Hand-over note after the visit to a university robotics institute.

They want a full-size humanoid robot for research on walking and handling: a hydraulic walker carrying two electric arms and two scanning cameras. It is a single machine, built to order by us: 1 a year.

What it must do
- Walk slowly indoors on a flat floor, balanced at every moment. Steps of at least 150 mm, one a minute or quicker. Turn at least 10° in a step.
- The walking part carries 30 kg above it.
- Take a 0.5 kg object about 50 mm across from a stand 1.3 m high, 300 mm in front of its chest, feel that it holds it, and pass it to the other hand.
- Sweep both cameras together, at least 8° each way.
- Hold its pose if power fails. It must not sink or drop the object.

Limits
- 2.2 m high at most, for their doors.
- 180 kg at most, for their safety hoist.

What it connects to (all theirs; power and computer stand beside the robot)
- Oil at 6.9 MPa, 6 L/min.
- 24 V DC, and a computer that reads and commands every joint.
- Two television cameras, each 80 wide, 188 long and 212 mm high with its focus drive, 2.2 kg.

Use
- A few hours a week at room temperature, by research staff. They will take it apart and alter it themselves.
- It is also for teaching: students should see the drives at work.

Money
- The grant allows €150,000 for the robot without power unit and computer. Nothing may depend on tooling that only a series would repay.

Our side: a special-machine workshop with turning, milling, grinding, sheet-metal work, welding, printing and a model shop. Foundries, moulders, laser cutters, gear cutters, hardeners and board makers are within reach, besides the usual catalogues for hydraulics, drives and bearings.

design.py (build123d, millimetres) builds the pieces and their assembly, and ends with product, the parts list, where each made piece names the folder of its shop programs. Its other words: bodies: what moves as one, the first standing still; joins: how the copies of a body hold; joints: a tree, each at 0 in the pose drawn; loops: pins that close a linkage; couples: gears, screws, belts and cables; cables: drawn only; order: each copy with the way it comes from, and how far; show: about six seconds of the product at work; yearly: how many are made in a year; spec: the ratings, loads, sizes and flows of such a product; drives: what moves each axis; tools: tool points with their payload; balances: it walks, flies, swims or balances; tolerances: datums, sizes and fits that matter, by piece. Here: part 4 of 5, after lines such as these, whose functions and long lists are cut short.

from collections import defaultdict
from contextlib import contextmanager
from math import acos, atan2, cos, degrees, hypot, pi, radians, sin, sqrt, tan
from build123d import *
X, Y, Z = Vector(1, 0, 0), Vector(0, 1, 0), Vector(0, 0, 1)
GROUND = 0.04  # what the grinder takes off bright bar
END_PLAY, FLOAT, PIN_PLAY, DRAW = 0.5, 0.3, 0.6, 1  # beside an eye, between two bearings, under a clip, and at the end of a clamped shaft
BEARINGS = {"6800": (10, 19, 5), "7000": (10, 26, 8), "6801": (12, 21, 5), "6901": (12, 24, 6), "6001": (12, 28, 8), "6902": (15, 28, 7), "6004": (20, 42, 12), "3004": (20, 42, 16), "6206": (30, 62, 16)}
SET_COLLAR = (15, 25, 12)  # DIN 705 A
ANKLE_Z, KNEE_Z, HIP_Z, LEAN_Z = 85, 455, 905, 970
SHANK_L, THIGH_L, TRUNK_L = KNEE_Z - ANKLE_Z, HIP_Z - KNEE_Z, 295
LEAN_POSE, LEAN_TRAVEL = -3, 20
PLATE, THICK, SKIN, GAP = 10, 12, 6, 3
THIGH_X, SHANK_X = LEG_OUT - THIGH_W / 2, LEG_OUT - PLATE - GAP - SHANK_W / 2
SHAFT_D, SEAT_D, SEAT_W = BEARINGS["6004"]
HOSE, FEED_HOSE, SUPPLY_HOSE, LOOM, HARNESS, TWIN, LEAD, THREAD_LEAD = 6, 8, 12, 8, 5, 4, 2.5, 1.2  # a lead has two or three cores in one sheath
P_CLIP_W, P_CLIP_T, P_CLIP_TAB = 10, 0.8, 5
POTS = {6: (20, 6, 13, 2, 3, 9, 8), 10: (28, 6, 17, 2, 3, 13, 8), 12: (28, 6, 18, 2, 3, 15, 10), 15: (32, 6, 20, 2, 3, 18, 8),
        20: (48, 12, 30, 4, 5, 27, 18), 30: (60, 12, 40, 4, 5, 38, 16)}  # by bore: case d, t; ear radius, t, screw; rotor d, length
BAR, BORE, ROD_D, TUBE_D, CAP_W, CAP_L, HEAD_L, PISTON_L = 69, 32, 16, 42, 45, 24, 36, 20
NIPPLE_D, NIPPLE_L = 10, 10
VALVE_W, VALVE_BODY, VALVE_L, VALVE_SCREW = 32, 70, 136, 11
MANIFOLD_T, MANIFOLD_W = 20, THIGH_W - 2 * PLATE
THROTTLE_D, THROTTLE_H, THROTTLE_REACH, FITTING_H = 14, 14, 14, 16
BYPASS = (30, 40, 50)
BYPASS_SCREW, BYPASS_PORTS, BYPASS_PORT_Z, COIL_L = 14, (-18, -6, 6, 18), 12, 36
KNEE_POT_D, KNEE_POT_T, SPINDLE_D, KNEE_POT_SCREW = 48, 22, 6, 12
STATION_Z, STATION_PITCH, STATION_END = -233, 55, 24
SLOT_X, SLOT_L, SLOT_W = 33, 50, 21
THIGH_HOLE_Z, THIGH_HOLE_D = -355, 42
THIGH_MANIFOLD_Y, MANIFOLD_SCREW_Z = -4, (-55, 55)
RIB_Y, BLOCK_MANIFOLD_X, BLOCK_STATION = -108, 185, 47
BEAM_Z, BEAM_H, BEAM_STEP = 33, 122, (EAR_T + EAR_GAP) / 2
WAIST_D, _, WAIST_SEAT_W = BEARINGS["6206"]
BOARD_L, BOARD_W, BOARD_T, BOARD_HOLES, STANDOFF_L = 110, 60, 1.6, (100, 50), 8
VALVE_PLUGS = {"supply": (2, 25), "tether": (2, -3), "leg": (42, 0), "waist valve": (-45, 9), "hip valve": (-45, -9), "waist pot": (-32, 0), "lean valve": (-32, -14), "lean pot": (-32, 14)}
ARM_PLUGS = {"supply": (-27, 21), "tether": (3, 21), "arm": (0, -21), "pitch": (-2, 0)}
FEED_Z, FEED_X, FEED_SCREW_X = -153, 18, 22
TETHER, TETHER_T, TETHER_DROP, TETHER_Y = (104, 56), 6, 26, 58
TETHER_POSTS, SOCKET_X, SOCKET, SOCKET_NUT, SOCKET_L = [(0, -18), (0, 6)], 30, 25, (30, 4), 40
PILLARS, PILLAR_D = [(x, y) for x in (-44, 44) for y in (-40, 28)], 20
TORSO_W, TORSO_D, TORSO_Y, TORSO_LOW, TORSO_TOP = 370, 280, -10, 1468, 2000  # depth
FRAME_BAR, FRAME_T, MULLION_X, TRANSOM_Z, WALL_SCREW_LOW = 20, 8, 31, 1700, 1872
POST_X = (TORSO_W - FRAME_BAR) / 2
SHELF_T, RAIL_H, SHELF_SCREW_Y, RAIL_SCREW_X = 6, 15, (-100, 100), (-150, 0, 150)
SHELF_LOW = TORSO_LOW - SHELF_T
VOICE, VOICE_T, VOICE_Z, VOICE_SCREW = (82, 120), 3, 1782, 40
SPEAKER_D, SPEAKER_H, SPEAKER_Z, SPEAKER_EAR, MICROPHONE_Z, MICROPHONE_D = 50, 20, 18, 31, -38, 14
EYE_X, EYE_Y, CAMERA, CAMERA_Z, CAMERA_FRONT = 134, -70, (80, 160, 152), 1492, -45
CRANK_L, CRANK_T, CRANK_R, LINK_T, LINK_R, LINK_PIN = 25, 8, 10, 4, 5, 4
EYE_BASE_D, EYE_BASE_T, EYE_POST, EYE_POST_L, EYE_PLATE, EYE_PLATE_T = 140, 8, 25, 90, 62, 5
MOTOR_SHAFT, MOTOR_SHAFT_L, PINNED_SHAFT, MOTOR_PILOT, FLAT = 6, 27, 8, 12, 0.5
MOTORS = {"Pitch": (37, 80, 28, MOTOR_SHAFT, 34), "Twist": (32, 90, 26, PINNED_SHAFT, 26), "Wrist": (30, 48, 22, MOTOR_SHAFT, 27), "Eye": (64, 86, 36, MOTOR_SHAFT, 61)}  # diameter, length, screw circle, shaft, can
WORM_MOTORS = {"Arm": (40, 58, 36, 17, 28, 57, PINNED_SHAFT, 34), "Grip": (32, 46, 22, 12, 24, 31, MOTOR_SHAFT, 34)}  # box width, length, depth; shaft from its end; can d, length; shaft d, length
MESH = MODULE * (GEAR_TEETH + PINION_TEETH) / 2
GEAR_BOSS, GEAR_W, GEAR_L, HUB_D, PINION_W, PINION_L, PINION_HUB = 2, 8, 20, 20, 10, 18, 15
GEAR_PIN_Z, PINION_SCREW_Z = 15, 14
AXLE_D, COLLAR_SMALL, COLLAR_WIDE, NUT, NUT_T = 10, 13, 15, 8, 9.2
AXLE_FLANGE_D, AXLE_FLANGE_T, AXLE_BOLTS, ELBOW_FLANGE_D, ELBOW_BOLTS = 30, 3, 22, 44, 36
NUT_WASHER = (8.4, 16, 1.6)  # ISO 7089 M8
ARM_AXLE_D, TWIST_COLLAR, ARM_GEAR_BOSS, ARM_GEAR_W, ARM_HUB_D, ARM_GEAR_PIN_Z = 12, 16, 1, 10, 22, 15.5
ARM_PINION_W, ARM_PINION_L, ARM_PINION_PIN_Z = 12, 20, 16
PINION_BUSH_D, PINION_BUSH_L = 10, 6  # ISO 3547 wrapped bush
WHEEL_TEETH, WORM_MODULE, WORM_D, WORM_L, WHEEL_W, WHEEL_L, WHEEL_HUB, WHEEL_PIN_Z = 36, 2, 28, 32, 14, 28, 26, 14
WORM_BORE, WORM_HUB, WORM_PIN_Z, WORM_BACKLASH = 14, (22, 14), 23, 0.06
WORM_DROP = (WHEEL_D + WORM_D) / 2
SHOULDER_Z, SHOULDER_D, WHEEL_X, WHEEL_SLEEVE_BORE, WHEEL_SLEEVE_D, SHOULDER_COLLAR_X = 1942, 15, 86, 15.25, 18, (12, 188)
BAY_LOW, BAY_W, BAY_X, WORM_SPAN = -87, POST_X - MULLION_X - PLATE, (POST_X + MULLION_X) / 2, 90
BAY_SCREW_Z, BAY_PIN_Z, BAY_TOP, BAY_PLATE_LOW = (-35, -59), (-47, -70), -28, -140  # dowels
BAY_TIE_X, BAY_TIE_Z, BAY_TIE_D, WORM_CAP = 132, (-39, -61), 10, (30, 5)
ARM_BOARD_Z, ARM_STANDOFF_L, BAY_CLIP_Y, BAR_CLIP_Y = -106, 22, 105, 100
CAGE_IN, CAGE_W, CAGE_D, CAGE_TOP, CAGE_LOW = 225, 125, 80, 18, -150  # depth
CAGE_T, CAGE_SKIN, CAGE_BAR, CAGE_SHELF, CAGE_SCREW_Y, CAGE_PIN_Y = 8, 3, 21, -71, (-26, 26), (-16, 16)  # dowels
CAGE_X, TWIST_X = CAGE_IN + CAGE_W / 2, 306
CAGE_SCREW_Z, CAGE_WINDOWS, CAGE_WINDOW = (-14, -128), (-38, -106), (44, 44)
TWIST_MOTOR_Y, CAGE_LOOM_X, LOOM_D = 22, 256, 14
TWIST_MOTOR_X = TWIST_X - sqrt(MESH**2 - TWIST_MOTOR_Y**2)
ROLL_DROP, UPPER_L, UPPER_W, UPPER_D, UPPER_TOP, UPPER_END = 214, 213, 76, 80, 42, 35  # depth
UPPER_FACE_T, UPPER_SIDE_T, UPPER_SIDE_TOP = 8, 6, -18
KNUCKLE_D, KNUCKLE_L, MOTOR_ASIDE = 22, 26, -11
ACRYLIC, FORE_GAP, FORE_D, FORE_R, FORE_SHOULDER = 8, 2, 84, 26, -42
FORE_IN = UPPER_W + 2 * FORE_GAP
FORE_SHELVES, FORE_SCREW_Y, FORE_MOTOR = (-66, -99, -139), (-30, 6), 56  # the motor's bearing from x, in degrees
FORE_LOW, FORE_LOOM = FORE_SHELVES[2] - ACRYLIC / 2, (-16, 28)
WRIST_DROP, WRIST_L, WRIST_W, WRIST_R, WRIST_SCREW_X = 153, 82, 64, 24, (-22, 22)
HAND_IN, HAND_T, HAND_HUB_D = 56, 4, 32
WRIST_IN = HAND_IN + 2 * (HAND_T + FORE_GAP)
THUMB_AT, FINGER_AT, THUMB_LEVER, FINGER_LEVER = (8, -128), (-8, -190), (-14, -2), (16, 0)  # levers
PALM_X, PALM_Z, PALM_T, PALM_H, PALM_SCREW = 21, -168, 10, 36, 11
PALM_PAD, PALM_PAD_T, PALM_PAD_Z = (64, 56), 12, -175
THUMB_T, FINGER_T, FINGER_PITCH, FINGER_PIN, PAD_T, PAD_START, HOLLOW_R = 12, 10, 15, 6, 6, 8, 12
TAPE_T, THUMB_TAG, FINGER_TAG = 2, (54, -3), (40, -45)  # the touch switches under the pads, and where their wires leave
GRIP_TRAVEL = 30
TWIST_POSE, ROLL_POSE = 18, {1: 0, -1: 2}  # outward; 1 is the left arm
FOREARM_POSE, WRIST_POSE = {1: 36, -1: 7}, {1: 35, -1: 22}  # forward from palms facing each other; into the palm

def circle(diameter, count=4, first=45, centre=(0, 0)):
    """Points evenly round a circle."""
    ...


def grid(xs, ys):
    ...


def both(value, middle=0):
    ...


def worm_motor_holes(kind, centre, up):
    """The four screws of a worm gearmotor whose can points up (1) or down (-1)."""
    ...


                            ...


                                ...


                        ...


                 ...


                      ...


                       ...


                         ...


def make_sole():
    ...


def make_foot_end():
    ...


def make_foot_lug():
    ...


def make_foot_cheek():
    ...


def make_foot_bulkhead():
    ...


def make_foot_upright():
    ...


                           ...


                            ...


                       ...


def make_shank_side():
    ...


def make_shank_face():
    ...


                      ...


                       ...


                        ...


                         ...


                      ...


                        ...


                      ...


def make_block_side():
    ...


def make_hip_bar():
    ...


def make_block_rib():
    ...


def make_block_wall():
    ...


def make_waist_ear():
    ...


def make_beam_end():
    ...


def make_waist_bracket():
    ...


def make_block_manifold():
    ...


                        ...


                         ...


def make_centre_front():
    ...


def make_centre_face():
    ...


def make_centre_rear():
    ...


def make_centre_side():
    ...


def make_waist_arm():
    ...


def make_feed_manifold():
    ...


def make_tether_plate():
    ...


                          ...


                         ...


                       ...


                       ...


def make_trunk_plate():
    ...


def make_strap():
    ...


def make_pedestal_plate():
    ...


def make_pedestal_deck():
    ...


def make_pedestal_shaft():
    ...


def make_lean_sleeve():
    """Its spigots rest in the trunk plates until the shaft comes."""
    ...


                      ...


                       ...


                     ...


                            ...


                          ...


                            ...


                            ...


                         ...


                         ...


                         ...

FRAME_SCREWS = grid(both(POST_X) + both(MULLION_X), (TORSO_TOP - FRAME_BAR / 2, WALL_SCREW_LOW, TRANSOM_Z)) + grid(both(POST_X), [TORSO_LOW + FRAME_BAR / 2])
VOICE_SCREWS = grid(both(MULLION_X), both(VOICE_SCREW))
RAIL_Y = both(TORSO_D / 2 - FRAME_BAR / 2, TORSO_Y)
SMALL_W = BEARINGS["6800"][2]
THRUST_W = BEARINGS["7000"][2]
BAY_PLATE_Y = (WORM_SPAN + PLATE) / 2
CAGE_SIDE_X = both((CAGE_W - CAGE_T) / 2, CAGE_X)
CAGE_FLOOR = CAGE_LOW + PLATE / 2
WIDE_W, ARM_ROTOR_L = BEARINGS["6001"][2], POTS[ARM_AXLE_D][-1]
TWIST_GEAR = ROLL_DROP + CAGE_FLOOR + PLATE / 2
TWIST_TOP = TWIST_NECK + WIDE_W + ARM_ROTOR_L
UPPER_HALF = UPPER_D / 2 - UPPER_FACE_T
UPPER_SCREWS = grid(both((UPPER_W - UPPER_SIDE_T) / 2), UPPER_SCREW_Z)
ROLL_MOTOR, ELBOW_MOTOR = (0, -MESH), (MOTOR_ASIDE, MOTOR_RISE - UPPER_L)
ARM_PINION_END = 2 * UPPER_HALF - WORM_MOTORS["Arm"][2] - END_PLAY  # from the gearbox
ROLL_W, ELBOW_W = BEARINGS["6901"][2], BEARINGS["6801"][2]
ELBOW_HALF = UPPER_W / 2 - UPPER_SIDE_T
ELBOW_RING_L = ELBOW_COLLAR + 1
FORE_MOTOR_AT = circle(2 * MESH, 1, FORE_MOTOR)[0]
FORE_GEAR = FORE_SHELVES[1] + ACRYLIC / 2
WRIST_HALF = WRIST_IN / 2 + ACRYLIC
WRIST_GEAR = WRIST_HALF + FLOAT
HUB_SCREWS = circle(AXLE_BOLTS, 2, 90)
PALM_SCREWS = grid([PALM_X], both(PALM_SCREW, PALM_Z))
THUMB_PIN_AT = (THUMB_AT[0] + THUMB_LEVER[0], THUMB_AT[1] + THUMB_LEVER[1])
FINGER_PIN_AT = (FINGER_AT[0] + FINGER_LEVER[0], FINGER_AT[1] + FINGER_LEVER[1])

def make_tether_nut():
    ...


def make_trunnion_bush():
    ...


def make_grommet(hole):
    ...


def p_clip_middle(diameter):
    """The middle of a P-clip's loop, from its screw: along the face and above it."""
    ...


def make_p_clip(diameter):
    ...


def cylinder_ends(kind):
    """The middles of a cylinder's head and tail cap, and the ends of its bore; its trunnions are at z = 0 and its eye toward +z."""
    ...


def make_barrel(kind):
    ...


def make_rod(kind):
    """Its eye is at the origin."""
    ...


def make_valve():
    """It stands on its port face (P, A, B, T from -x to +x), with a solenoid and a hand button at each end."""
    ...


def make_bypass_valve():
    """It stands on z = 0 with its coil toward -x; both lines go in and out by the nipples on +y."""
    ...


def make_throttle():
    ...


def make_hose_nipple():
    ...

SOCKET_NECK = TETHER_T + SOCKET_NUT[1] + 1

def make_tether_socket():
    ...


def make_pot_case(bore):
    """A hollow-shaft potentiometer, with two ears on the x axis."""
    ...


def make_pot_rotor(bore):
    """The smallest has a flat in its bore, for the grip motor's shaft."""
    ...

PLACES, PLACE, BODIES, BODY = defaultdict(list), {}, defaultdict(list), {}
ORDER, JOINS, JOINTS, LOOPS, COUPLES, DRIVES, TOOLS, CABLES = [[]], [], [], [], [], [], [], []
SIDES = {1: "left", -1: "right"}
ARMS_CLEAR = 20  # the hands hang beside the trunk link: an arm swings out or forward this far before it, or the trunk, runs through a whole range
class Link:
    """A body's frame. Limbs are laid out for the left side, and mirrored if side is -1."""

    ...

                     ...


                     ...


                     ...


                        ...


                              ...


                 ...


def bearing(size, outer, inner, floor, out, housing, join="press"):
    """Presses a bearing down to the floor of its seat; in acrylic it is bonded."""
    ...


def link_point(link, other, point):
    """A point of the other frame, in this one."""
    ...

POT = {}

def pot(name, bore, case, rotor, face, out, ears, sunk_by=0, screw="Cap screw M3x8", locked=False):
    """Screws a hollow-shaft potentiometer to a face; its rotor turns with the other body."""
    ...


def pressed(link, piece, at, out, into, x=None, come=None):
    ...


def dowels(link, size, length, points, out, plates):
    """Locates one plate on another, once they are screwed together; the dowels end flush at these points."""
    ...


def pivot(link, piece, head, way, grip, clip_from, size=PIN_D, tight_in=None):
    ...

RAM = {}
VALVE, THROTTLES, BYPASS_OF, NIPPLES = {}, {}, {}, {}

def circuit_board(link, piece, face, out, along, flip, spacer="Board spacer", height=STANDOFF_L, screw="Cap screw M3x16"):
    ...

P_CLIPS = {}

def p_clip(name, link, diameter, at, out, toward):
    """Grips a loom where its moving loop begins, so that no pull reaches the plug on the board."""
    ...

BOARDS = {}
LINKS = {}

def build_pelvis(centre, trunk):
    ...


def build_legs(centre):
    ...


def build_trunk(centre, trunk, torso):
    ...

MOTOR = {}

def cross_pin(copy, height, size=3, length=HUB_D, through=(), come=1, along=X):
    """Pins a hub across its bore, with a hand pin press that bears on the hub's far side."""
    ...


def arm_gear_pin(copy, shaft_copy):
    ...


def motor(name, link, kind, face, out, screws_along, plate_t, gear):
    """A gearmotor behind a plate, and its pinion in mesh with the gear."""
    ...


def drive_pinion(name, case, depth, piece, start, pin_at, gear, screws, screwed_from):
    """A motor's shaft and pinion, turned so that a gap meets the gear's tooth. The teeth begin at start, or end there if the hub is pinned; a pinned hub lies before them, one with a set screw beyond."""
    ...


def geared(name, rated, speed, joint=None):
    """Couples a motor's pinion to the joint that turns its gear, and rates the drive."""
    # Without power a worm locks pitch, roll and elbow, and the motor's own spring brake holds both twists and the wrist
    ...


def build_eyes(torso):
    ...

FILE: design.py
def build_bay(bay, shoulder, side):
    """The worm drive of a shoulder's pitch, between two walls of the torso."""
    worm = bay.sub(f"{side} worm")
    worm_at = Vector(WHEEL_X, 0, -WORM_DROP)
    inner, outer = both(BAY_W / 2, BAY_X)
    ties = grid([BAY_TIE_X], BAY_TIE_Z)
    gear = worm.put("Gear", worm_at + Y * (WORM_SPAN / 2 + PLATE), Y, -Z)
    rear = bay.fit(f"{side.title()} motor plate", (BAY_X, BAY_PLATE_Y, 0), -Y, X, flip="x")
    bearing("7000", bay, worm, worm_at + Y * (WORM_SPAN / 2 + THRUST_W), -Y, rear)
    motor(f"{side} shoulder pitch", bay, "Pitch", worm_at + Y * WORM_SPAN / 2 - Z * MESH, Y, X, PLATE, gear)
    with worm.bench("pinned", -Y):
        spindle = worm.fit("Worm shaft", worm_at, Y, Z)
        screw = worm.fit("Worm", worm_at, Y, Z)
        cross_pin(screw, WORM_PIN_Z, 4, WORM_HUB[0], [spindle])
    worm.step([gear], Y)
    cross_pin(gear, GEAR_PIN_Z, through=[spindle], come=-1)
    bay.screws("Bay tie", on_y(WORM_SPAN / 2, ties), -Y)
    bay.screws("Cap screw M5x20", on_y(BAY_PLATE_Y + PLATE / 2, ties), Y)
    BOARDS[f"{side} arm"] = circuit_board(bay, "Arm board", (BAY_X, BAY_PLATE_Y + PLATE / 2, ARM_BOARD_Z), Y, X, "x", "Arm board spacer", ARM_STANDOFF_L, "Cap screw M3x30")
    with bay.bench(f"{side} worm plate", -Y):
        front = bay.fit(f"{side.title()} worm plate", (BAY_X, -BAY_PLATE_Y, 0), Y, -X, flip="x")
        JOINS.append([bearing("7000", bay, worm, worm_at - Y * (WORM_SPAN / 2 + THRUST_W), Y, front), spindle, "press"])
        JOINS.append([bay.fit("Worm cap", worm_at - Y * (WORM_SPAN / 2 + PLATE), -Y), front, "glue"])
    bay.screws("Cap screw M5x20", on_y(-BAY_PLATE_Y - PLATE / 2, ties), -Y)
    with shoulder.bench("shaft", Z):
        shaft_copy = shoulder.fit("Shoulder shaft", (0, 0, 0), X, Z)
        wheel = shoulder.fit("Worm wheel", (WHEEL_X, 0, 0), X, -Z, -X)
        cross_pin(wheel, WHEEL_PIN_Z, 4, WHEEL_HUB, [shaft_copy], -1)
        shoulder.fit("Wheel inner sleeve", (inner, 0, 0), X, come=-X)
        shoulder.fit("Wheel outer sleeve", (WHEEL_X + WHEEL_L - WHEEL_W / 2, 0, 0), X)
    for x, s, collar_x in zip((inner, outer), (-1, 1), SHOULDER_COLLAR_X):
        with bay.bench(f"{side} wall {'in' if s < 0 else 'out'}", X * s):
            wall = bay.fit("Bay wall", (x + s * PLATE / 2, 0, 0), X * -s, Y * -s, flip="x")
            bearing("6902", bay, shoulder, (x + s * BEARINGS["6902"][2], 0, 0), X * -s, wall)
            if s > 0:
                JOINS.append([pot(f"{side} shoulder pitch", SHOULDER_D, bay, shoulder, (x, 0, 0), -X, Z), shaft_copy, "glue"])
        bay.screws("Cap screw M4x20", on_x(x + s * PLATE, grid(both(BAY_PLATE_Y), BAY_SCREW_Z)), X * s)
        for y, plate in zip(both(BAY_PLATE_Y), (front, rear)):
            dowels(bay, 4, 20, on_x(x + s * PLATE, grid([y], BAY_PIN_Z)), X * s, [wall, plate])
        if s < 0:
            shoulder.fit("Shoulder ring", (collar_x + SET_COLLAR[2], 0, 0), X, come=-X)
        shoulder.fit("Set collar", (collar_x, 0, 0), X, Z, X * s)
        shoulder.screws("Set screw M6x6", [(collar_x + SET_COLLAR[2] / 2, 0, (SHOULDER_D - GROUND) / 2 + 6)], Z)
    p_clip(f"{side} arm", bay, HARNESS, (outer + PLATE / 2, BAY_CLIP_Y, BAY_LOW), -Z, -Y)
    Link(bay.name).hinge(worm.name, worm, bay.at(worm_at), Y)
    COUPLES.append({"follows": worm.name, "drive": f"{side} shoulder pitch", "ratio": WHEEL_TEETH, "between": [screw, wheel]})
    return shaft_copy

def build_torso(torso):
    with torso.bench("shelf", Z):
        build_eyes(torso)
        for y in RAIL_Y:
            torso.fit("Shelf rail", (0, y, SHELF_LOW - RAIL_H / 2), come=-Z)
        torso.screws("Cap screw M4x20", on_z(SHELF_LOW - RAIL_H, grid(RAIL_SCREW_X, RAIL_Y)), -Z)
        for x in both(POST_X):
            torso.fit("Torso sill", (x, TORSO_Y, TORSO_LOW + FRAME_BAR / 2), Z, Y, X * x / POST_X)
            torso.fit("Side rail", (x, TORSO_Y, SHELF_LOW - RAIL_H / 2), Z, Y, X * x / POST_X)
        torso.screws("Cap screw M5x30", on_z(SHELF_LOW - RAIL_H, grid(both(POST_X), [TORSO_Y + y for y in SHELF_SCREW_Y])), -Z)
        for s in (-1, 1):
            torso.screws("Cap screw M4x30", on_y(TORSO_Y + s * TORSO_D / 2, grid(both(POST_X), [SHELF_LOW - RAIL_H / 2])), Y * s)
    torso.screws("Cap screw M6x16", on_z(TORSO_LOW, PILLARS), Z)
    front, rear = both(TORSO_D / 2, TORSO_Y)
    with torso.bench("back", Y):
        torso.fit("Torso frame", (0, rear - FRAME_T / 2, 0), Y, -X)
        inside = rear - FRAME_T - VOICE_T
        torso.fit("Voice plate", (0, inside + VOICE_T / 2, VOICE_Z), -Y)
        torso.screws("Cap screw M3x8", on_y(inside, [(x, VOICE_Z + z) for x, z in VOICE_SCREWS]), -Y)
        torso.fit("Loudspeaker", (0, inside, VOICE_Z + SPEAKER_Z), -Y, Z)
        torso.screws("Cap screw M3x5", on_y(inside - 2, grid([0], both(SPEAKER_EAR, VOICE_Z + SPEAKER_Z))), -Y)
        torso.screws("Microphone", [(0, inside, VOICE_Z + MICROPHONE_Z)], -Y)
    for s, side in SIDES.items():
        torso.fit("Torso bar", (s * MULLION_X, TORSO_Y, TRANSOM_Z), X, come=-Y)
        p_clip(f"{side} arm tether", torso, LOOM, (s * (MULLION_X + PLATE / 2), TORSO_Y + BAR_CLIP_Y, TRANSOM_Z), X * s, Y)
        torso.fit("Torso bar", (s * POST_X, TORSO_Y, TRANSOM_Z), X, come=-Y)
    bays = {s: Link(torso.name, Pos(0, TORSO_Y, SHOULDER_Z), s, torso.at(0, 0, 0)) for s in SIDES}
    shafts = {}
    for s, bay in bays.items():
        with bay.bench(f"{SIDES[s]} bay", Z):
            shafts[s] = build_bay(bay, bay.sub(f"{SIDES[s]} shoulder"), SIDES[s])
    torso.screws("Sunk screw M4x16", on_y(rear, FRAME_SCREWS), Y)
    torso.fit("Torso frame", (0, front + FRAME_T / 2, 0), -Y)
    torso.screws("Sunk screw M4x16", on_y(front, FRAME_SCREWS), -Y)
    for s, bay in bays.items():
        build_arm(bay, shafts[s], SIDES[s])


def build_hand(hand, side):
    half = HAND_IN / 2
    thumb, fingers, link = (hand.sub(f"{side} {name}") for name in ("thumb", "fingers", "grip link"))
    thumb_at, finger_at = on_y(0, [THUMB_AT, FINGER_AT])
    thumb_pin, finger_pin = (Vector(p) for p in on_y(0, [THUMB_PIN_AT, FINGER_PIN_AT]))
    depth = WORM_MOTORS["Grip"][2]

    def padded(body, piece, tape, at):
        name = body.fit(piece, at, -Y)
        switch = body.fit(tape, at, -Y)
        JOINS.extend([[switch, name, "glue"], [body.fit(piece + " pad", at, -Y), switch, "glue"]])
        return name

    hand.fit("Hand motor side", (0, half + HAND_T / 2, 0), -Y)
    MOTOR[f"{side} grip"] = [hand.put("Grip motor", Vector(thumb_at) + Y * half, -Y), thumb.put("Grip motor shaft", Vector(thumb_at) + Y * (half - depth), -Y, Z)]
    hand.step(MOTOR[f"{side} grip"], -Y)
    hand.screws("Cap screw M3x12", on_y(half + HAND_T, worm_motor_holes("Grip", THUMB_AT, 1)[::3]), Y)
    thumb_y = -(LINK_T + THUMB_T) / 2 - END_PLAY
    with fingers.bench("row", -Z):
        tie = fingers.fit("Dowel 4x55", finger_pin - Y * 27.5, Y)
        link.fit("Grip link", finger_pin, -Y, (thumb_pin - finger_pin).normalized())
        for k in (0.5, -0.5, 1.5, -1.5):
            with fingers.bench(f"finger {k}", Y * (k / abs(k))):
                JOINS.append([tie, padded(fingers, "Finger", "Touch switch", Vector(finger_at) + Y * k * FINGER_PITCH), "press"])
    with thumb.bench("padded", -Y):
        thumb_copy = padded(thumb, "Thumb", "Thumb switch", Vector(thumb_at) + Y * thumb_y)
        pressed(thumb, "Dowel 4x20", thumb_pin + Y * (half - depth - END_PLAY), -Y, [thumb_copy], come=Y)
    thumb.screws("Set screw M4x8", [Vector(thumb_at) + Y * thumb_y + Z * (MOTOR_SHAFT / 2 - FLAT + 8)], Z)
    hub = hand.fit("Hand hub", (0, 0, 0), -Y)
    palm = hand.fit("Palm", (PALM_X, 0, PALM_Z), X, come=-Y)
    JOINS.append([hand.fit("Palm pad", (PALM_X + (PALM_T + PALM_PAD_T) / 2, 0, PALM_PAD_Z), X, come=-Y), palm, "glue"])
    with hand.bench("sensor side", -Y):
        hand.fit("Hand open side", (0, -half - HAND_T / 2, 0), -Y)
        ring = pot(f"{side} grip", MOTOR_SHAFT, hand, thumb, Vector(thumb_at) - Y * half, Y, Z, screw="Cap screw M3x6")
    JOINS.append([ring, MOTOR[f"{side} grip"][1], "glue"])
    for s in (-1, 1):
        hand.screws("Sunk screw M3x12", on_y(s * (half + HAND_T), HUB_SCREWS), Y * s)
        hand.screws("Cap screw M3x12", on_y(s * (half + HAND_T), PALM_SCREWS), Y * s)
    pivot(hand, "Finger pin", Vector(finger_at) - Y * (half + HAND_T), Y, HAND_IN + 2 * HAND_T, -Z, FINGER_PIN)
    hand.hinge(f"{side} grip", thumb, thumb_at, Y, [0, GRIP_TRAVEL])
    hand.hinge(fingers.name, fingers, finger_at, -Y)
    thumb.hinge(link.name, link, thumb_pin, Y)
    link.loop(fingers, finger_pin, Y)
    # Without power the motor's worm locks itself
    DRIVES.append({"joint": f"{side} grip", "by": MOTOR[f"{side} grip"], "rated": 1.5, "peak": 2.4, "speed": 15, "brake": True})
    TOOLS.append({"on": palm, "at": hand.at(70, 0, -195), "payload_kg": 0.5})
    return hub


def build_wrist(wrist, hand, side):
    axis, half = Vector(0, 0, -WRIST_L), WRIST_IN / 2
    gear = hand.put("Gear", (0, WRIST_GEAR, 0), Y, X)
    wrist.fit("Wrist top", (0, 0, -ACRYLIC / 2))
    spindle = wrist.fit("Forearm axle", (0, 0, AXLE_FLANGE_T))
    wrist.screws("Cap screw M3x10", on_z(AXLE_FLANGE_T, circle(AXLE_BOLTS, 3, 0)), Z)
    for s in (1, -1):
        with wrist.bench("gear side" if s > 0 else "sensor side", Y * s):
            plate = wrist.fit("Wrist side", (0, s * (half + ACRYLIC / 2), 0), Y * s, X * -s)
            bearing("6800", wrist, hand, axis + Y * s * (WRIST_HALF - SMALL_W), Y * s, plate, "glue")
            hand.fit("Wrist ring", (0, s * (WRIST_HALF - SMALL_W), 0), Y * -s)
            if s > 0:
                motor(f"{side} wrist", wrist, "Wrist", axis + Y * half + Z * MESH, Y, X, ACRYLIC, gear)
            else:
                ring = pot(f"{side} wrist", AXLE_D, wrist, hand, axis - Y * WRIST_HALF, -Y, X)
        wrist.screws("Cap screw M3x16", on_y(s * WRIST_HALF, grid(WRIST_SCREW_X, [-ACRYLIC / 2])), Y * s)
    with hand.bench("whole", -Z):
        hub = build_hand(hand, side)
    shaft_copy = hand.fit("Wrist axle", (0, 0, 0), Y, come=-Y)
    JOINS.append([ring, shaft_copy, "glue"])
    cross_pin(hub, 0, through=[shaft_copy])
    hand.step([gear], Y)
    cross_pin(gear, GEAR_PIN_Z, through=[shaft_copy])
    return spindle


def build_forearm(forearm, wrist, hand, side):
    """The shelves with the twist drive, and all that hangs from them."""
    gear = wrist.put("Gear", (0, 0, FORE_GEAR + WRIST_DROP))
    shelf = forearm.fit("Forearm shelf", (0, 0, FORE_SHELVES[1]))
    bearing("6800", forearm, wrist, (0, 0, FORE_GEAR - SMALL_W), Z, shelf, "glue")
    motor(f"{side} forearm twist", forearm, "Wrist", (*FORE_MOTOR_AT, FORE_GEAR - ACRYLIC), Z, X, ACRYLIC, gear)
    forearm.sub(wrist.name).fit("Forearm sleeve", (0, 0, FORE_GEAR - SMALL_W), -Z)
    with forearm.bench("floor", -Z):
        floor = forearm.fit("Forearm floor", (0, 0, FORE_SHELVES[2]), -Z, -X)
        bearing("6800", forearm, wrist, (0, 0, FORE_LOW + SMALL_W), -Z, floor, "glue")
        ring = pot(f"{side} forearm twist", AXLE_D, forearm, wrist, (0, 0, FORE_LOW + ACRYLIC), Z, X, ACRYLIC - SMALL_W)
    with wrist.bench("and hand", -Z):
        spindle = build_wrist(wrist, hand, side)
    JOINS.append([ring, spindle, "glue"])
    wrist.step([gear], Z)
    cross_pin(gear, GEAR_PIN_Z, through=[spindle])
    wrist.screws("Lock nut M8", [(0, 0, FORE_GEAR + GEAR_L + WRIST_DROP)], Z)


def worm_motor(name, link, back, out, can, gear, screw, plate_t):
    """A worm gearmotor with its back on a plate, and its pinion in mesh with the gear."""
    case = link.put("Arm motor", back, out, can.cross(out))
    drive_pinion(name, case, WORM_MOTORS["Arm"][2], "Arm pinion", ARM_PINION_END, ARM_PINION_PIN_Z, gear, (screw, on_z(-plate_t, worm_motor_holes("Arm", (0, 0), 1))), -1)


def build_elbow(upper, forearm, side):
    """All is threaded on the axle, from its flange to its nut."""
    elbow, out = Vector(0, 0, -UPPER_L), FORE_IN / 2 + ACRYLIC
    gear = forearm.put("Arm gear", (-ELBOW_HALF, 0, 0), X, Z)
    spindle = forearm.fit("Elbow axle", (-out, 0, 0), X, Z)
    forearm.fit("Forearm side", (ACRYLIC / 2 - out, 0, 0), X)
    forearm.screws("Cap screw M3x10", on_x(-out - AXLE_FLANGE_T, circle(ELBOW_BOLTS, 6, 90)), -X)
    for s in (-1, 1):
        with upper.bench("motor side" if s > 0 else "gear side", X):
            plate = upper.fit("Elbow motor side" if s > 0 else "Elbow gear side", (s * (ELBOW_HALF + UPPER_SIDE_T / 2), 0, 0), X * -s, Y * -s)
            bearing("6801", upper, forearm, elbow + X * s * (ELBOW_HALF + ELBOW_W), X * -s, plate)
            if s > 0:
                pot(f"{side} elbow", ARM_AXLE_D, upper, forearm, elbow + X * ELBOW_HALF, -X, Y)
                worm_motor(f"{side} elbow", upper, (ELBOW_HALF, *ELBOW_MOTOR), -X, Z, gear, "Sunk screw M4x12", UPPER_SIDE_T)
            else:
                pressed(upper, "Pinion bush", (-ELBOW_HALF - PINION_BUSH_L, *ELBOW_MOTOR), X, [plate])
        if s < 0:
            forearm.step([gear], X)
            arm_gear_pin(gear, spindle)
            forearm.fit("Elbow sleeve", (GEAR_L - ELBOW_HALF, 0, 0), X)
    forearm.fit("Elbow ring", (ELBOW_HALF + ELBOW_W, 0, 0), X)
    forearm.fit("Forearm side", (out - ACRYLIC / 2, 0, 0), X)
    nutted(forearm, (ELBOW_HALF + ELBOW_W + ELBOW_RING_L, 0, 0), X)


def nutted(link, face, out):
    link.screws("Washer M8", [face], out)
    link.screws("Lock nut M8", [Vector(face) + out * NUT_WASHER[2]], out)


def build_upper_arm(twist, upper, forearm, side):
    gear = twist.put("Arm gear", (0, -UPPER_HALF, 0), Y, X)
    plate = upper.fit("Upper arm rear", (0, UPPER_HALF + UPPER_FACE_T / 2, 0), -Y)
    bearing("6901", upper, twist, (0, UPPER_HALF + ROLL_W, 0), -Y, plate)
    ring = pot(f"{side} shoulder roll", ARM_AXLE_D, upper, twist, (0, UPPER_HALF, 0), -Y, X)
    worm_motor(f"{side} shoulder roll", upper, on_y(UPPER_HALF, [ROLL_MOTOR])[0], -Y, -Z, gear, "Sunk screw M4x16", UPPER_FACE_T)
    with upper.bench("elbow", -Y):
        build_elbow(upper, forearm, side)
    upper.screws("Cap screw M3x16", on_y(UPPER_D / 2, UPPER_SCREWS), Y)
    with twist.bench("knuckle", -Y):
        knuckle = twist.fit("Twist shaft", (0, 0, 0))
        roll_axle = twist.fit("Roll axle", (0, 0, 0), Y)
        cross_pin(knuckle, 0, 4, KNUCKLE_D, [roll_axle])
        twist.step([gear], -Y)
        arm_gear_pin(gear, roll_axle)
    JOINS.append([ring, roll_axle, "glue"])
    with upper.bench("front", -Y):
        plate = upper.fit("Upper arm front", (0, -UPPER_HALF - UPPER_FACE_T / 2, 0), Y, -X)
        bearing("6901", upper, twist, (0, -UPPER_HALF - ROLL_W, 0), Y, plate)
        pressed(upper, "Pinion bush", on_y(-UPPER_HALF - PINION_BUSH_L, [ROLL_MOTOR])[0], Y, [plate])
    upper.screws("Cap screw M3x16", on_y(-UPPER_D / 2, UPPER_SCREWS), -Y)
    return knuckle


def build_cage(shoulder, twist, knuckle, side):
    """It is built up on the twist shaft."""
    axis, motor_at = Vector(TWIST_X, 0, 0), Vector(TWIST_MOTOR_X, -shoulder.side * TWIST_MOTOR_Y, 0)
    with shoulder.bench("floor", Z):
        floor = shoulder.fit("Cage floor", (CAGE_X, 0, CAGE_FLOOR))
        bearing("6001", shoulder, twist, axis + Z * (CAGE_FLOOR + PLATE / 2 - WIDE_W), Z, floor)
        pressed(shoulder, "Pinion bush", motor_at + Z * (CAGE_FLOOR + PLATE / 2 - PINION_BUSH_L), Z, [floor])
        shoulder.fit("Grommet 30", (CAGE_LOOM_X, 0, CAGE_FLOOR))
    gear = twist.fit("Arm gear", (0, 0, TWIST_GEAR))
    arm_gear_pin(gear, knuckle)
    twist.fit("Twist sleeve", (0, 0, TWIST_GEAR + GEAR_L))
    with shoulder.bench("shelf", Z):
        shelf = shoulder.fit("Cage shelf", (CAGE_X, 0, CAGE_SHELF), -Z)
        bearing("6001", shoulder, twist, axis + Z * (CAGE_SHELF - PLATE / 2 + WIDE_W), -Z, shelf)
        pot(f"{side} arm twist", ARM_AXLE_D, shoulder, twist, axis + Z * (CAGE_SHELF + PLATE / 2), Z, Y, PLATE - WIDE_W)
        motor(f"{side} arm twist", shoulder, "Twist", motor_at + Z * (CAGE_SHELF + PLATE / 2), -Z, X, PLATE, gear)
    nutted(twist, (0, 0, TWIST_TOP), Z)
    cheeks = []
    for x, s in zip(CAGE_SIDE_X, (-1, 1)):
        cheeks.append(shoulder.plate("Cage side", (x, 0, 0), X, X * s))
        shoulder.screws("Cap screw M3x16", on_x(x + s * CAGE_T / 2, grid(CAGE_SCREW_Y, (CAGE_SHELF, CAGE_FLOOR))), X * s)
        for z, deck in ((CAGE_SHELF, shelf), (CAGE_FLOOR, floor)):
            dowels(shoulder, 4, 16, on_x(x + s * CAGE_T / 2, grid(CAGE_PIN_Y, [z])), X * s, [cheeks[-1], deck])
    for s in (-1, 1):
        shoulder.fit("Cage face", (CAGE_X, s * (CAGE_D - CAGE_SKIN) / 2, 0), Y * s, X * -s, flip="x")
        shoulder.screws("Sunk screw M3x10", on_y(s * CAGE_D / 2, grid(CAGE_SIDE_X, CAGE_SCREW_Z)), Y * s)
    return cheeks


def build_arm(bay, shaft_copy, side):
    s = bay.side
    shoulder = bay.sub(f"{side} shoulder")
    twist = Link(f"{side} knuckle", Pos(bay.at(TWIST_X, 0, -ROLL_DROP)) * Rot(0, 0, s * TWIST_POSE))
    upper = twist.sub(f"{side} upper arm", Rot(0, -s * ROLL_POSE[s], 0))
    forearm = upper.sub(f"{side} forearm", Pos(0, 0, -UPPER_L))
    wrist = forearm.sub(f"{side} wrist box", Pos(0, 0, -WRIST_DROP) * Rot(0, 0, 90 + s * (90 + FOREARM_POSE[s])))
    hand = wrist.sub(f"{side} hand", Pos(0, 0, -WRIST_L) * Rot(0, -WRIST_POSE[s], 0))
    LINKS.update({link.name: link for link in (shoulder, twist, upper, forearm, wrist, hand)}, **{f"{side} bay": bay})
    clear = {f"{side} shoulder roll": ARMS_CLEAR}
    bay.hinge(f"{side} shoulder pitch", shoulder, (BAY_X, 0, 0), -X, [-30, 90], clear)
    shoulder.hinge(f"{side} arm twist", twist, (TWIST_X, 0, CAGE_SHELF), Z, [-60 - TWIST_POSE, 60 - TWIST_POSE], clear)
    twist.hinge(f"{side} shoulder roll", upper, (0, 0, 0), Y * -s, [-5 - ROLL_POSE[s], 85 - ROLL_POSE[s]], {f"{side} shoulder pitch": ARMS_CLEAR})
    upper.hinge(f"{side} elbow", forearm, (0, 0, -UPPER_L), -X, [0, 100])
    forearm.hinge(f"{side} forearm twist", wrist, (0, 0, FORE_LOW), Z * s, [-90 - FOREARM_POSE[s], 90 - FOREARM_POSE[s]], clear)
    wrist.hinge(f"{side} wrist", hand, (0, 0, -WRIST_L), -Y, [-45 - WRIST_POSE[s], 60 - WRIST_POSE[s]], clear)

    with shoulder.bench("and arm", X):
        knuckle = build_upper_arm(twist, upper, forearm, side)
        forearm.fit("Forearm tie", (0, 0, FORE_SHELVES[0]), come=-Z)
        with forearm.bench("shelves", -Z):
            build_forearm(forearm, wrist, hand, side)
        for way in (-1, 1):
            forearm.screws("Cap screw M3x16", on_x(way * (FORE_IN / 2 + ACRYLIC), grid(FORE_SCREW_Y, FORE_SHELVES)), X * way)
        cheeks = build_cage(shoulder, twist, knuckle, side)
    for x, cheek in zip(CAGE_SIDE_X, cheeks):
        pressed(shoulder, "Spring pin 4x30", (x, 0, -15), Z, [cheek, shaft_copy])
    # 1 Nm through 3 to 1 and a greased worm of 36 to 1 that is 35 % efficient at a friction of 0.12
    geared(f"{side} shoulder pitch", 36, 13, f"{side} worm")
    geared(f"{side} arm twist", 20, 20)
    geared(f"{side} shoulder roll", 17, 15)
    geared(f"{side} elbow", 17, 15)
    geared(f"{side} forearm twist", 2.8, 30)
    geared(f"{side} wrist", 2.8, 30)


centre = Link("centre block", Pos(0, 0, LEAN_Z))
trunk = centre.sub("trunk link", Rot(0, LEAN_POSE, 0))
torso = Link("torso", Pos(trunk.at(0, 0, TRUNK_L) - centre.at(0, 0, TRUNK_L)))
build_pelvis(centre, trunk)
build_trunk(centre, trunk, torso)
build_legs(centre)
build_torso(torso)


# Hoses and wires
# Their plugs, and the ties that hold them at each breakout and along the limbs, are not drawn

BLACK, YELLOW, BROWN, GREY = "black rubber", "#d9c45a plastic", "#a5603f plastic", "#b4b6ac plastic"


def via(link, *points):
    """Points of a cable's way on one body."""
    return [[link.name, link.at(*point), None] for point in points]


def port(copy, at, out):
    """The place on a copy where a cable ends, and the way it leaves."""
    return [BODY[copy], spot(copy, *at), heading(copy, out)]


def plug(link, at, out):
    """A point at which a cable has a given way."""
    return [link.name, link.at(*at), link.way(out)]


def cable(diameter, finish, *points):
    """Ports keep their own way; between them the cable takes the mean of the two runs that meet."""
    places = [point[1] for point in points]
    runs = [end - start for start, end in zip(places, places[1:])]
    through = []
    for k, (body, at, way) in enumerate(points):
        before, after = runs[max(k - 1, 0)], runs[min(k, len(runs) - 1)]
        mean = (before / before.length**2 + after / after.length**2).normalized()
        through.append([body, at, mean if way is None else way.normalized() * (-1 if k == len(runs) else 1)])
    CABLES.append({"d": diameter, "finish": finish, "through": through})
    return through


def lead(loom, k, *points, diameter=LEAD):
    """Wires that leave a loom at its point k; the loom runs from one such breakout to the next."""
    for n, run in enumerate(CABLES):
        for cut_at, point in enumerate(run["through"][1:-1], 1):
            if point is loom[k]:
                CABLES[n:n + 1] = [{**run, "through": part} for part in (run["through"][:cut_at + 1], run["through"][cut_at:])]
    return cable(diameter, YELLOW, loom[k], *points)


def clipped(name, diameter, way):
    """Both ends of a P-clip's loop, in the order in which a loom that runs this way meets them."""
    reach, height = p_clip_middle(diameter)
    ends = sorted((spot(P_CLIPS[name], reach, y, height) for y in both(P_CLIP_W / 2)), key=way.dot)
    return [[BODY[P_CLIPS[name]], end, way] for end in ends]


def spigots(joint): return [port(copy, (THROTTLE_REACH, 0, THROTTLE_H / 2 - 1), X) for copy in THROTTLES[joint]]
def nipples(key): return [port(copy, (0, 0, FITTING_H), Z) for copy in NIPPLES[key]]
def ram_ports(joint, kind="Leg"): return [port(RAM[joint], (0, CAP_W / 2 + NIPPLE_L, z), Y) for z in cylinder_ends(kind)[:2]]
def bypass_ports(joint): return [port(BYPASS_OF[joint], (x, (BYPASS[1] + NIPPLE_L) / 2, BYPASS_PORT_Z), Y) for x in sorted(BYPASS_PORTS, key=lambda x: spot(BYPASS_OF[joint], x, 0, 0).Z)]
def bypass_coil(joint): return port(BYPASS_OF[joint], (-(BYPASS[2] + COIL_L) / 2, 1 - BYPASS[0] / 2, BYPASS[0] / 2), -Y)


def rim(link, joint, bore, out):
    """The terminals on a potentiometer's rim."""
    return [link.name, spot(POT[joint], 0, 0, POTS[bore][1] / 2) + link.way(out.normalized()) * POTS[bore][0] / 2, link.way(out)]


def leg_hoses(side, pelvis, block, thigh, shank, foot_frame):
    feed, low, top, inlet = (nipples(key) for key in ((centre.name, side == "right"), (block.name, False), (block.name, True), (thigh.name, True)))
    # The waist's two feed hoses are of one length, and hang in a slack loop beside the thigh that opens as the block swings out
    cable(FEED_HOSE, BLACK, feed[0], *via(pelvis, (79, -50, 804), (84, -48, 780), (80, -52, 760)), *via(block, (82, -186, -154), (116, -224, -139), (171, -228, -125)), low[0])
    cable(FEED_HOSE, BLACK, feed[1], *via(pelvis, (78, 1, 805), (83, -2, 770), (77, -10, 749)), *via(block, (92, -139, -161), (114, -171, -142), (173, -171, -124)), low[1])
    # The thigh's feed hoses arch back over the hip, and pay out their slack as the thigh swings to the rear
    cable(FEED_HOSE, BLACK, top[0], *via(block, (195, -174, 132), (208, -74, 118), (212, -36, 56)), *via(thigh, (208, -56, -63), (206, -15, -105)), inlet[0])
    cable(FEED_HOSE, BLACK, top[1], *via(block, (178, -130, 126), (161, -57, 102), (149, -36, 51)), *via(thigh, (144, -63, -64), (148, -15, -105)), inlet[1])

    valve, ram_in = spigots(f"{side} waist"), ram_ports(f"{side} waist", "Short")
    cable(HOSE, BLACK, valve[0], *via(block, (145, -239, 52), (121, -214, 58), (121, -170, 62), (126, -60, 66), (132, 30, 56)), ram_in[0])
    cable(HOSE, BLACK, valve[1], *via(block, (169, -105, 52), (190, -30, 86), (220, 45, 56)), ram_in[1])

    valve, through, ram_in = spigots(f"{side} hip"), bypass_ports(f"{side} hip"), ram_ports(f"{side} hip")
    cable(HOSE, BLACK, valve[0], *via(block, (145, -239, -50), (121, -214, -54), (123, -170, -56), (142, -110, -56), (170, -40, -62)), *via(thigh, (215, 50, -70), (230, 132, -126), (233, 156, -197)), through[3])
    cable(HOSE, BLACK, valve[1], *via(block, (169, -110, -50), (182, -40, -56)), *via(thigh, (226, 50, -62), (243, 137, -125), (243, 166, -206)), through[2])
    cable(HOSE, BLACK, through[1], *via(thigh, (215, 148, -205), (160, 150, -145)), ram_in[0])
    cable(HOSE, BLACK, through[0], *via(thigh, (220, 150, -240), (165, 155, -240)), ram_in[1])

    ends = {}
    for k, joint in enumerate(("knee", "ankle", "sole")):
        z, lane = STATION_Z + (k - 1) * STATION_PITCH, 8 * k
        outer, inner = spigots(f"{side} {joint}")
        ends[joint] = ([outer, plug(thigh, (226 + lane, -21, z - 20 - lane), -Z), plug(thigh, (225 + lane, -21, -328), -Z)],
                       [inner, plug(thigh, (131, -39, z), -Y), *via(thigh, (134 + lane, -63 - lane, z - 26), (136 + lane, -60 - lane / 2, -338 - lane / 2), (THIGH_X - SLOT_X - 8 + lane, -28, THIGH_HOLE_Z - lane / 4))])
    ram_in = ram_ports(f"{side} knee")
    cable(HOSE, BLACK, *ends["knee"][0], *via(thigh, (222, 20, -358), (220, 95, -356), (212, 136, -310), (196, 140, -245)), ram_in[1])
    cable(HOSE, BLACK, *ends["knee"][1], *via(thigh, (140, 70, -358), (152, 130, -348), (178, 132, -332)), ram_in[0])

    through, ram_in = bypass_ports(f"{side} ankle"), ram_ports(f"{side} ankle")
    # Behind the knee's axis, on the inside of the bend, these four hoses go slack as it bends
    knee = lambda x: [*via(thigh, (x, 22, -402)), *via(shank, (x, 27, 0), (x, 33, -58))]
    cable(HOSE, BLACK, *ends["ankle"][0], *via(thigh, (230, -8, -358), (221, 12, -378)), *knee(215), *via(shank, (222, 46, -104), (226, 62, -138)), through[3])
    cable(HOSE, BLACK, *ends["ankle"][1], *via(thigh, (170, -2, -364), (197, 14, -378)), *knee(205), *via(shank, (222, 56, -92), (233, 72, -146)), through[2])
    cable(HOSE, BLACK, through[1], *via(shank, (226, 100, -178), (226, 140, -166), (208, 150, -148)), ram_in[1])
    cable(HOSE, BLACK, through[0], *via(shank, (225, 100, -198), (214, 138, -228)), ram_in[0])

    ram_in = ram_ports(f"{side} sole", "Short")
    # From the shank's grommet these two hang down toward the ankle's axis, in slack loops behind the uprights
    cable(HOSE, BLACK, *ends["sole"][0], *via(thigh, (228, -19, -358), (198, -4, -369), (182, 12, -382)), *knee(177), *via(shank, (166, 42, -104), (143, 58, -123), (96, 53, -129), (77, 64, -182)),
          *via(foot_frame, (32, 0, 192), (14, -42, 204)), ram_in[1])
    cable(HOSE, BLACK, *ends["sole"][1], *via(thigh, (162, -6, -370), (165, 12, -383)), *knee(167), *via(shank, (160, 48, -96), (143, 58, -115), (97, 65, -119), (63, 67, -185)),
          *via(foot_frame, (32, 23, 147), (18, -47, 134)), ram_in[0])

def leg_wires(side, pelvis, block, thigh, shank, foot_frame, foot):
    on_board = lambda name: port(BOARDS[f"{side} valves"], (*VALVE_PLUGS[name], BOARD_T), Z)
    socket = plug(pelvis, (SOCKET_X, TETHER_Y, LEAN_Z + FEED_Z - MANIFOLD_T / 2 - TETHER_DROP - TETHER_T + SOCKET_NECK), X + Z)
    waist_loop = via(pelvis, (61, 71, 830), (86, 44, 860)) + via(block, (78, -40, -49))  # slack toward the waist's axis
    tether = cable(LOOM, GREY, socket, *waist_loop, *clipped(f"{side} valve tether", LOOM, -Y),
                   *via(block, (92, -128, -62), (128, -162, -76), (152, -182, -40)), on_board("tether"))
    lead(tether, 8, *via(block, (134, -186, block.side * 16)), on_board("supply"), diameter=TWIN)
    valve_x = BLOCK_MANIFOLD_X + MANIFOLD_T / 2 + VALVE_W / 2
    for name, s in (("waist valve", 1), ("hip valve", -1)):
        # The waist's valve is the upper one on both sides; the right board lies the other way up, so its two leads cross
        crossing = via(block, (122, -238 - s * 6, 0)) * (block.side < 0)
        cable(TWIN, YELLOW, on_board(name), *crossing, *via(block, (140, -246, s * 40), (180, -244, s * 79), (204, -215, s * 80)), plug(block, (valve_x, -200, s * (BLOCK_STATION + VALVE_W / 2)), Z * s))
    wall_z = BEAM_Z + block.side * BEAM_STEP
    cable(LEAD, YELLOW, on_board("waist pot"), *via(block, (122, -205, 22), (114, -150, 44), (122, 0, 30), (122, 100, 20), (136, 140, 26), (140, 164, wall_z), (90, 196, 33)), rim(block, f"{side} waist", WAIST_D, X * 2 - Y))

    hip_loop = via(block, (231, -110, -58), (234, -78, -101))
    loom = cable(HARNESS, YELLOW, on_board("leg"), *via(block, (133, -130, 0), (138, -90, -4)), *clipped(f"{side} leg", HARNESS, block.way(X)), *hip_loop,
                 *via(thigh, (232, -20, -62), (234, 30, -100), (230, 47, -150), (230, 47, -205), (230, 47, -260), (229, 44, -315), (228, 22, -386), (220, -22, -416)),
                 *via(shank, (204, -50, 0), (216, -20, -55), (198, -22, -130), (196, -22, -215), (214, -24, -280), (200, -40, -335)),
                 *via(foot_frame, (185, -50, 60), (195, -10, 36), (205, 110, 50), (210, 152, 94)), rim(foot, f"{side} sole", SHAFT_D, Z))
    lead(loom, 7, *via(thigh, (230, 2, -56)), rim(thigh, f"{side} hip", SHAFT_D, -Z))
    lead(loom, 9, bypass_coil(f"{side} hip"))
    for k in range(3):
        lead(loom, 9 + k, plug(thigh, (208, THIGH_MANIFOLD_Y + MANIFOLD_T / 2 + VALVE_W, STATION_Z + (1 - k) * STATION_PITCH), X + Y * 1.5), diameter=TWIN)
    lead(loom, 12, *via(thigh, (190, 34, -330), (135, 44, -312), (100, 38, -292), (68, 42, -318), (74, 42, -388)), plug(shank, (75, 0, KNEE_POT_D / 2), Z))
    coil = bypass_coil(f"{side} ankle")
    lead(loom, 16, plug(shank, (221, -23, coil[1].Z - KNEE_Z + 14), -Z), coil)
    lead(loom, 19, *via(shank, (222, -16, -318)), rim(shank, f"{side} ankle", SHAFT_D, Z))
    return socket, on_board


def arm_wires(side, socket, pelvis):
    bay, shoulder, knuckle, upper, forearm, wrist, hand = (LINKS[f"{side} {name}"] for name in ("bay", "shoulder", "knuckle", "upper arm", "forearm", "wrist box", "hand"))
    s = bay.side
    chest = Link(torso.name, side=s, shift=torso.at(0, 0, 0))
    on_board = lambda name: port(BOARDS[f"{side} arm"], (*ARM_PLUGS[name], BOARD_T), Z)
    rise = lambda x: [*via(pelvis, (62, 74, 806), (120 + x, 200, 824), (200 + x, 300, 870), (214 + x, 290, 1010), (190 + x, 240, 1060)), *via(chest, (34 + x, 130, 1330), (11 + x / 3, 85 + 0.6 * x, SHELF_LOW))]
    tether = cable(LOOM, GREY, socket, *rise(0), *via(chest, (30, 96, 1560)), *clipped(f"{side} arm tether", LOOM, Z), *via(chest, (98, 108, 1782)), on_board("tether"))
    lead(tether, 11, on_board("supply"), diameter=TWIN)
    senses = cable(HARNESS, GREY, socket, *rise(-18), *via(chest, (20, 70, 1530), (116, 104, 1575)), plug(LINKS[f"{side} eye"], (0, CAMERA_FRONT + CAMERA[1], 1580), Y))
    if s < 0:
        lead(senses, 8, *via(chest, (12, 60, 1660), (4, -20, 1682)), plug(chest, (0, EYE_Y + 10, TORSO_LOW + EYE_BASE_T + EYE_POST_L + EYE_PLATE_T + MOTORS["Eye"][1]), Z))
        lead(senses, 7, *via(chest, (4, 50, 1496), (0, -10, 1484)), rim(chest, "eyes", AXLE_D, Y))
    else:
        voice = lead(senses, 8, *via(chest, (8, 70, 1640), (4, 62, 1715), (2, 70, 1778)), port("Loudspeaker-1", (0, 0, SPEAKER_H), Z), diameter=TWIN)
        lead(voice, 2, port("Microphone-1", (0, 0, 30), Z), diameter=TWIN)

    cable(LEAD, YELLOW, on_board("pitch"), *via(bay, (76, 106, -126), (66, 72, -152), (68, 10, -150), (82, -22, -130)), plug(bay, (WHEEL_X, -24, -WORM_DROP - MESH - 17), -Z))
    cable(LEAD, YELLOW, on_board("pitch"), *via(bay, (136, 106, -84), (160, 74, -18)), rim(bay, f"{side} shoulder pitch", SHOULDER_D, Y))
    shoulder_loop = via(bay, (126, 110, -88)) + clipped(f"{side} arm", HARNESS, bay.way(X)) + via(bay, (204, 114, -76), (198, 113, -8)) + via(shoulder, (198, 62, 34), (218, 50, 44))
    cage = via(shoulder, (240, 50, 34), (256, 54, -22), (250, 50, -78), (254, 16, -110), (CAGE_LOOM_X, 0, CAGE_FLOOR))
    knuckle_loop = via(shoulder, (248, -10, -172), (225, -8, -184), (219, 16, -179), (241, 29, -168)) + via(knuckle, (-s * 26, 42, 46))
    elbow_loop = via(upper, (0, 56, 0), (s * 35, 52, -50), (s * 46, 26, -88), (s * 52, -2, -116), (s * 80, -14, -134), (s * 84, -16, -166)) + via(forearm, (s * 60, -16, 0), (s * 56, -12, -60))
    twist_loop = via(forearm, *{1: [(60, -16, -100), (100, -18, -128), (100, -24, -180)], -1: [(-58, -26, -96), (-48, -76, -122), (-60, -66, -178)]}[s]) + [plug(wrist, (-52, 0, -42), Vector(-0.1, -s * 0.4, -1))]
    wrist_loop = via(hand, (-92, 0, 4), (-102, -8, -54), (-56, -10, -92), (-36, -14, -126))
    harness = cable(HARNESS, YELLOW, on_board("arm"), *shoulder_loop, *cage, *knuckle_loop, *elbow_loop, *twist_loop, *wrist_loop, plug(hand, (PALM_X - PALM_T / 2, -16, PALM_Z + 8), -X))
    motor_y = -s * TWIST_MOTOR_Y
    lead(harness, 8, *via(shoulder, (266, (50 + motor_y) / 2 - 4, 33)), plug(shoulder, (TWIST_MOTOR_X, motor_y, CAGE_SHELF + PLATE / 2 + MOTORS["Twist"][1]), Z))
    lead(harness, 9, *via(shoulder, (286, 52, -44), (324, 26, -54), (331, 8, -60)), rim(shoulder, f"{side} arm twist", ARM_AXLE_D, X))
    lead(harness, 17, *via(upper, (0, 46, 34), (0, 33, 29)), rim(upper, f"{side} shoulder roll", ARM_AXLE_D, Z))
    lead(harness, 19, *via(upper, (s * 52, 30, -70), (s * 42, 15, -66)), plug(upper, (s * 20, 15, -66), X * s))
    lead(harness, 20, *via(upper, (s * 50, -14, -86), (s * 32, -12, -58)), plug(upper, (14, MOTOR_ASIDE, -79), Z))
    lead(harness, 20, *via(upper, (s * 38, 12, -106), (s * 26, 11, -124), (s * 19, 19, -150), (26, 20, -182)), rim(upper, f"{side} elbow", ARM_AXLE_D, Y + Z))
    lead(harness, 25, *via(forearm, (s * 56, -42, -98), (s * 20, -52, -122)), rim(forearm, f"{side} forearm twist", AXLE_D, -Y))
    lead(harness, 25, *via(forearm, (s * 56, 30, -100), (s * 40, 58, -118)), plug(forearm, (FORE_MOTOR_AT[0], FORE_MOTOR_AT[1] + MOTORS["Wrist"][0] / 2, -118), Y))
    lead(harness, 29, *via(wrist, (-44, -14, -61), (-20, -24, -51)), plug(wrist, (0, WRIST_IN / 2 - MOTORS["Wrist"][1], MESH - WRIST_L), -Y))
    lead(harness, 29, *via(wrist, (-52, -24, -62), (-36, -50, -48), (-12, -48, -48)), rim(wrist, f"{side} wrist", AXLE_D, Z))
    lead(harness, 32, *via(hand, (-30, 4, -100)), plug(hand, (THUMB_AT[0] - 12, HAND_IN / 2 - 12.5, -84), -X))
    lead(harness, 32, *via(hand, (-20, -22, -130)), rim(hand, f"{side} grip", MOTOR_SHAFT, -X))
    switches = lambda name: [copy for copy in BODIES[f"{side} {name}"] if " switch" in copy]
    for copy in switches("thumb"):
        lead(harness, 33, *via(hand, (8, -18, -146), (36, -18, -134)), switch_tag(copy, hand, -18, THUMB_TAG, THUMB_T), diameter=THREAD_LEAD)
    for copy in switches("fingers"):
        y = link_point(hand, frame(copy), (0, 0, 0)).Y
        y -= FINGER_PITCH / 2 * y / abs(y)
        lead(harness, 33, *via(hand, (-34, y, -180), (-16, y, -220), (12, y, -232)), switch_tag(copy, hand, y, FINGER_TAG, FINGER_T), diameter=THREAD_LEAD)


def switch_tag(copy, hand, y, at, width):
    """The side of a touch switch that faces the gap in which its wires lie."""
    out = hand.way(Y) * (1 if y > link_point(hand, frame(copy), (0, 0, 0)).Y else -1)
    return [BODY[copy], spot(copy, *at, 0) + out * width / 2, None]


def lay_cables():
    room = Link(centre.name)
    sockets = {}
    for s, side in SIDES.items():
        pelvis = Link(centre.name, side=s)
        leg_links = [LINKS[f"{side} {name}"] for name in ("block", "thigh", "shank", "foot frame", "foot")]
        leg_hoses(side, pelvis, *leg_links[:-1])
        sockets[s], on_board = leg_wires(side, pelvis, *leg_links)
        arm_wires(side, sockets[s], pelvis)
        if s > 0:
            cable(LEAD, YELLOW, on_board("lean pot"), *via(leg_links[0], (126, -212, -9), (110, -212, -47)), *via(room, (80, -194, 824), (44, -168, 828), (24, -162, 880)), rim(room, "lean", SHAFT_D, -Z))
            cable(TWIN, YELLOW, on_board("lean valve"), *via(leg_links[0], (128, -214, -33), (110, -192, -105)), *via(room, (76, -130, 786), (52, -88, 838)), plug(room, (VALVE_W / 2, -50, 843), X))
    valve, ram_in = spigots("lean"), ram_ports("lean")
    cable(HOSE, BLACK, valve[0], *via(room, (62, -41, 812), (68, -44, 880), (72, -50, 935), (104, -52, 990)), *via(trunk, (84, -40, 110), (52, -28, 146)), ram_in[0])
    cable(HOSE, BLACK, valve[1], *via(room, (60, -17, 808), (66, -22, 880), (72, -24, 935), (110, -14, 990)), *via(trunk, (84, -8, 160), (14, -22, 240)), ram_in[1])
    for k, supply in enumerate(nipples("supply")):
        cable(SUPPLY_HOSE, BLACK, supply, *via(room, (10 - 24 * k, 10 + 30 * k, 640), (-80 - 20 * k, 300, 330), (-230, 560 + 90 * k, 30), (-420, 640 + 130 * k, SUPPLY_HOSE / 2), (-800, 660 + 150 * k, SUPPLY_HOSE / 2)))
    for s, socket_top in sockets.items():
        tail = [centre.name, socket_top[1] - Z * (SOCKET_NECK + SOCKET_L), -Z]
        cable(2 * LOOM - 2, BROWN, tail, *via(room, (s * 36 - 20, 110, 560), (-130 + s * 20, 260, 260), (-270, 270 + s * 20, 30), (-370 - s * 12, 60, LOOM - 1), (-460 - s * 14, -190 + s * 10, LOOM - 1), (-640, -200 + s * 20, LOOM - 1)))


lay_cables()


def copies(piece, shape):
    return [place * shape for place in PLACES[piece]]


if __name__ == "__main__":
    assembly = Compound(children=[
        *copies("Centre rear", make_centre_rear()),  # Centre rear
        *copies("Bearing housing", make_bearing_housing()),  # Bearing housing
        *copies("Leg bearing housing", make_leg_bearing_housing()),  # Leg bearing housing
        *copies("Waist arm", make_waist_arm()),  # Waist arm
        *copies("Feed manifold", make_feed_manifold()),  # Feed manifold
        *copies("Solenoid valve", make_valve()),  # Solenoid valve
        *copies("Throttle check", make_throttle()),  # Throttle check
        *copies("Hose nipple", make_hose_nipple()),  # Hose nipple
        *copies("Tether spacer", make_tether_spacer()),  # Tether spacer
        *copies("Tether plate", make_tether_plate()),  # Tether plate
        *copies("Tether socket", make_tether_socket()),  # Tether socket
        *copies("Tether nut", make_tether_nut()),  # Tether nut
        *copies("Centre side", make_centre_side()),  # Centre side
        *copies("Centre front", make_centre_front()),  # Centre front
        *copies("Centre face", make_centre_face()),  # Centre face
        *copies("Potentiometer 20", make_pot_case(20)),  # Potentiometer 20
        *copies("Potentiometer 20 rotor", make_pot_rotor(20)),  # Potentiometer 20 rotor
        *copies("Trunk plate", make_trunk_plate()),  # Trunk plate
        *copies("Lean bush", make_lean_bush()),  # Lean bush
        *copies("Long post", make_long_post()),  # Long post
        *copies("Trunnion bush", make_trunnion_bush()),  # Trunnion bush
        *copies("Waist washer", make_waist_washer()),  # Waist washer
        *copies("Post washer", make_post_washer()),  # Post washer
        *copies("Trunk tie", make_trunk_tie()),  # Trunk tie
        *copies("Lean sleeve", make_lean_sleeve()),  # Lean sleeve
        *copies("Leg cylinder", make_barrel("Leg")),  # Leg cylinder
        *copies("Leg cylinder rod", make_rod("Leg")),  # Leg cylinder rod
        *copies("Lean shaft", make_lean_shaft()),  # Lean shaft
        *copies("End washer", make_end_washer()),  # End washer
        *copies("Lean pin", make_lean_pin()),  # Lean pin
        *copies("Pedestal plate", make_pedestal_plate()),  # Pedestal plate
        *copies("Pedestal ring", make_pedestal_ring()),  # Pedestal ring
        *copies("Pedestal sleeve", make_pedestal_sleeve()),  # Pedestal sleeve
        *copies("Pedestal deck", make_pedestal_deck()),  # Pedestal deck
        *copies("Torso pillar", make_torso_pillar()),  # Torso pillar
        *copies("Pedestal shaft", make_pedestal_shaft()),  # Pedestal shaft
        *copies("Strap", make_strap()),  # Strap
        *copies("Strap washer", make_strap_washer()),  # Strap washer
        *copies("Strap lower pin", make_strap_lower_pin()),  # Strap lower pin
        *copies("Strap spacer", make_strap_spacer()),  # Strap spacer
        *copies("Strap upper pin", make_strap_upper_pin()),  # Strap upper pin
        *copies("Waist shim", make_waist_shim()),  # Waist shim
        *copies("Block wall", make_block_wall()),  # Block wall
        *copies("Waist ear", make_waist_ear()),  # Waist ear
        *copies("Waist ring", make_waist_ring()),  # Waist ring
        *copies("Potentiometer 30", make_pot_case(30)),  # Potentiometer 30
        *copies("Potentiometer 30 rotor", make_pot_rotor(30)),  # Potentiometer 30 rotor
        *copies("Beam end", make_beam_end()),  # Beam end
        *copies("Block side", make_block_side()),  # Block side
        *copies("Bush", make_bush()),  # Bush
        *copies("Block manifold", make_block_manifold()),  # Block manifold
        *copies("Block rib", make_block_rib()),  # Block rib
        *copies("Grommet 30", make_grommet(30)),  # Grommet 30
        *copies("Short cylinder", make_barrel("Short")),  # Short cylinder
        *copies("Short cylinder rod", make_rod("Short")),  # Short cylinder rod
        *copies("Waist bracket", make_waist_bracket()),  # Waist bracket
        *copies("Board spacer", make_board_spacer()),  # Board spacer
        *copies("Valve board", make_valve_board()),  # Valve board
        *copies("Hip bar", make_hip_bar()),  # Hip bar
        *copies("P-clip 8", make_p_clip(8)),  # P-clip 8
        *copies("P-clip 5", make_p_clip(5)),  # P-clip 5
        *copies("Shank side", make_shank_side()),  # Shank side
        *copies("Ankle post", make_ankle_post()),  # Ankle post
        *copies("Shank tie", make_shank_tie()),  # Shank tie
        *copies("Bypass valve", make_bypass_valve()),  # Bypass valve
        *copies("Knee sleeve", make_knee_sleeve()),  # Knee sleeve
        *copies("Ankle sleeve", make_ankle_sleeve()),  # Ankle sleeve
        *copies("Shank face", make_shank_face()),  # Shank face
        *copies("Foot bulkhead", make_foot_bulkhead()),  # Foot bulkhead
        *copies("Foot cheek", make_foot_cheek()),  # Foot cheek
        *copies("Foot upright", make_foot_upright()),  # Foot upright
        *copies("Ankle shaft", make_ankle_shaft()),  # Ankle shaft
        *copies("Ankle pin", make_ankle_pin()),  # Ankle pin
        *copies("Left foot side", make_left_foot_side()),  # Left foot side
        *copies("Right foot side", make_right_foot_side()),  # Right foot side
        *copies("Foot lug", make_foot_lug()),  # Foot lug
        *copies("Sole", make_sole()),  # Sole
        *copies("Foot end", make_foot_end()),  # Foot end
        *copies("Foot bearing housing", make_bearing_housing()),  # Foot bearing housing
        *copies("Rotor sleeve", make_rotor_sleeve()),  # Rotor sleeve
        *copies("Sole shaft", make_sole_shaft()),  # Sole shaft
        *copies("Sole washer", make_end_washer()),  # Sole washer
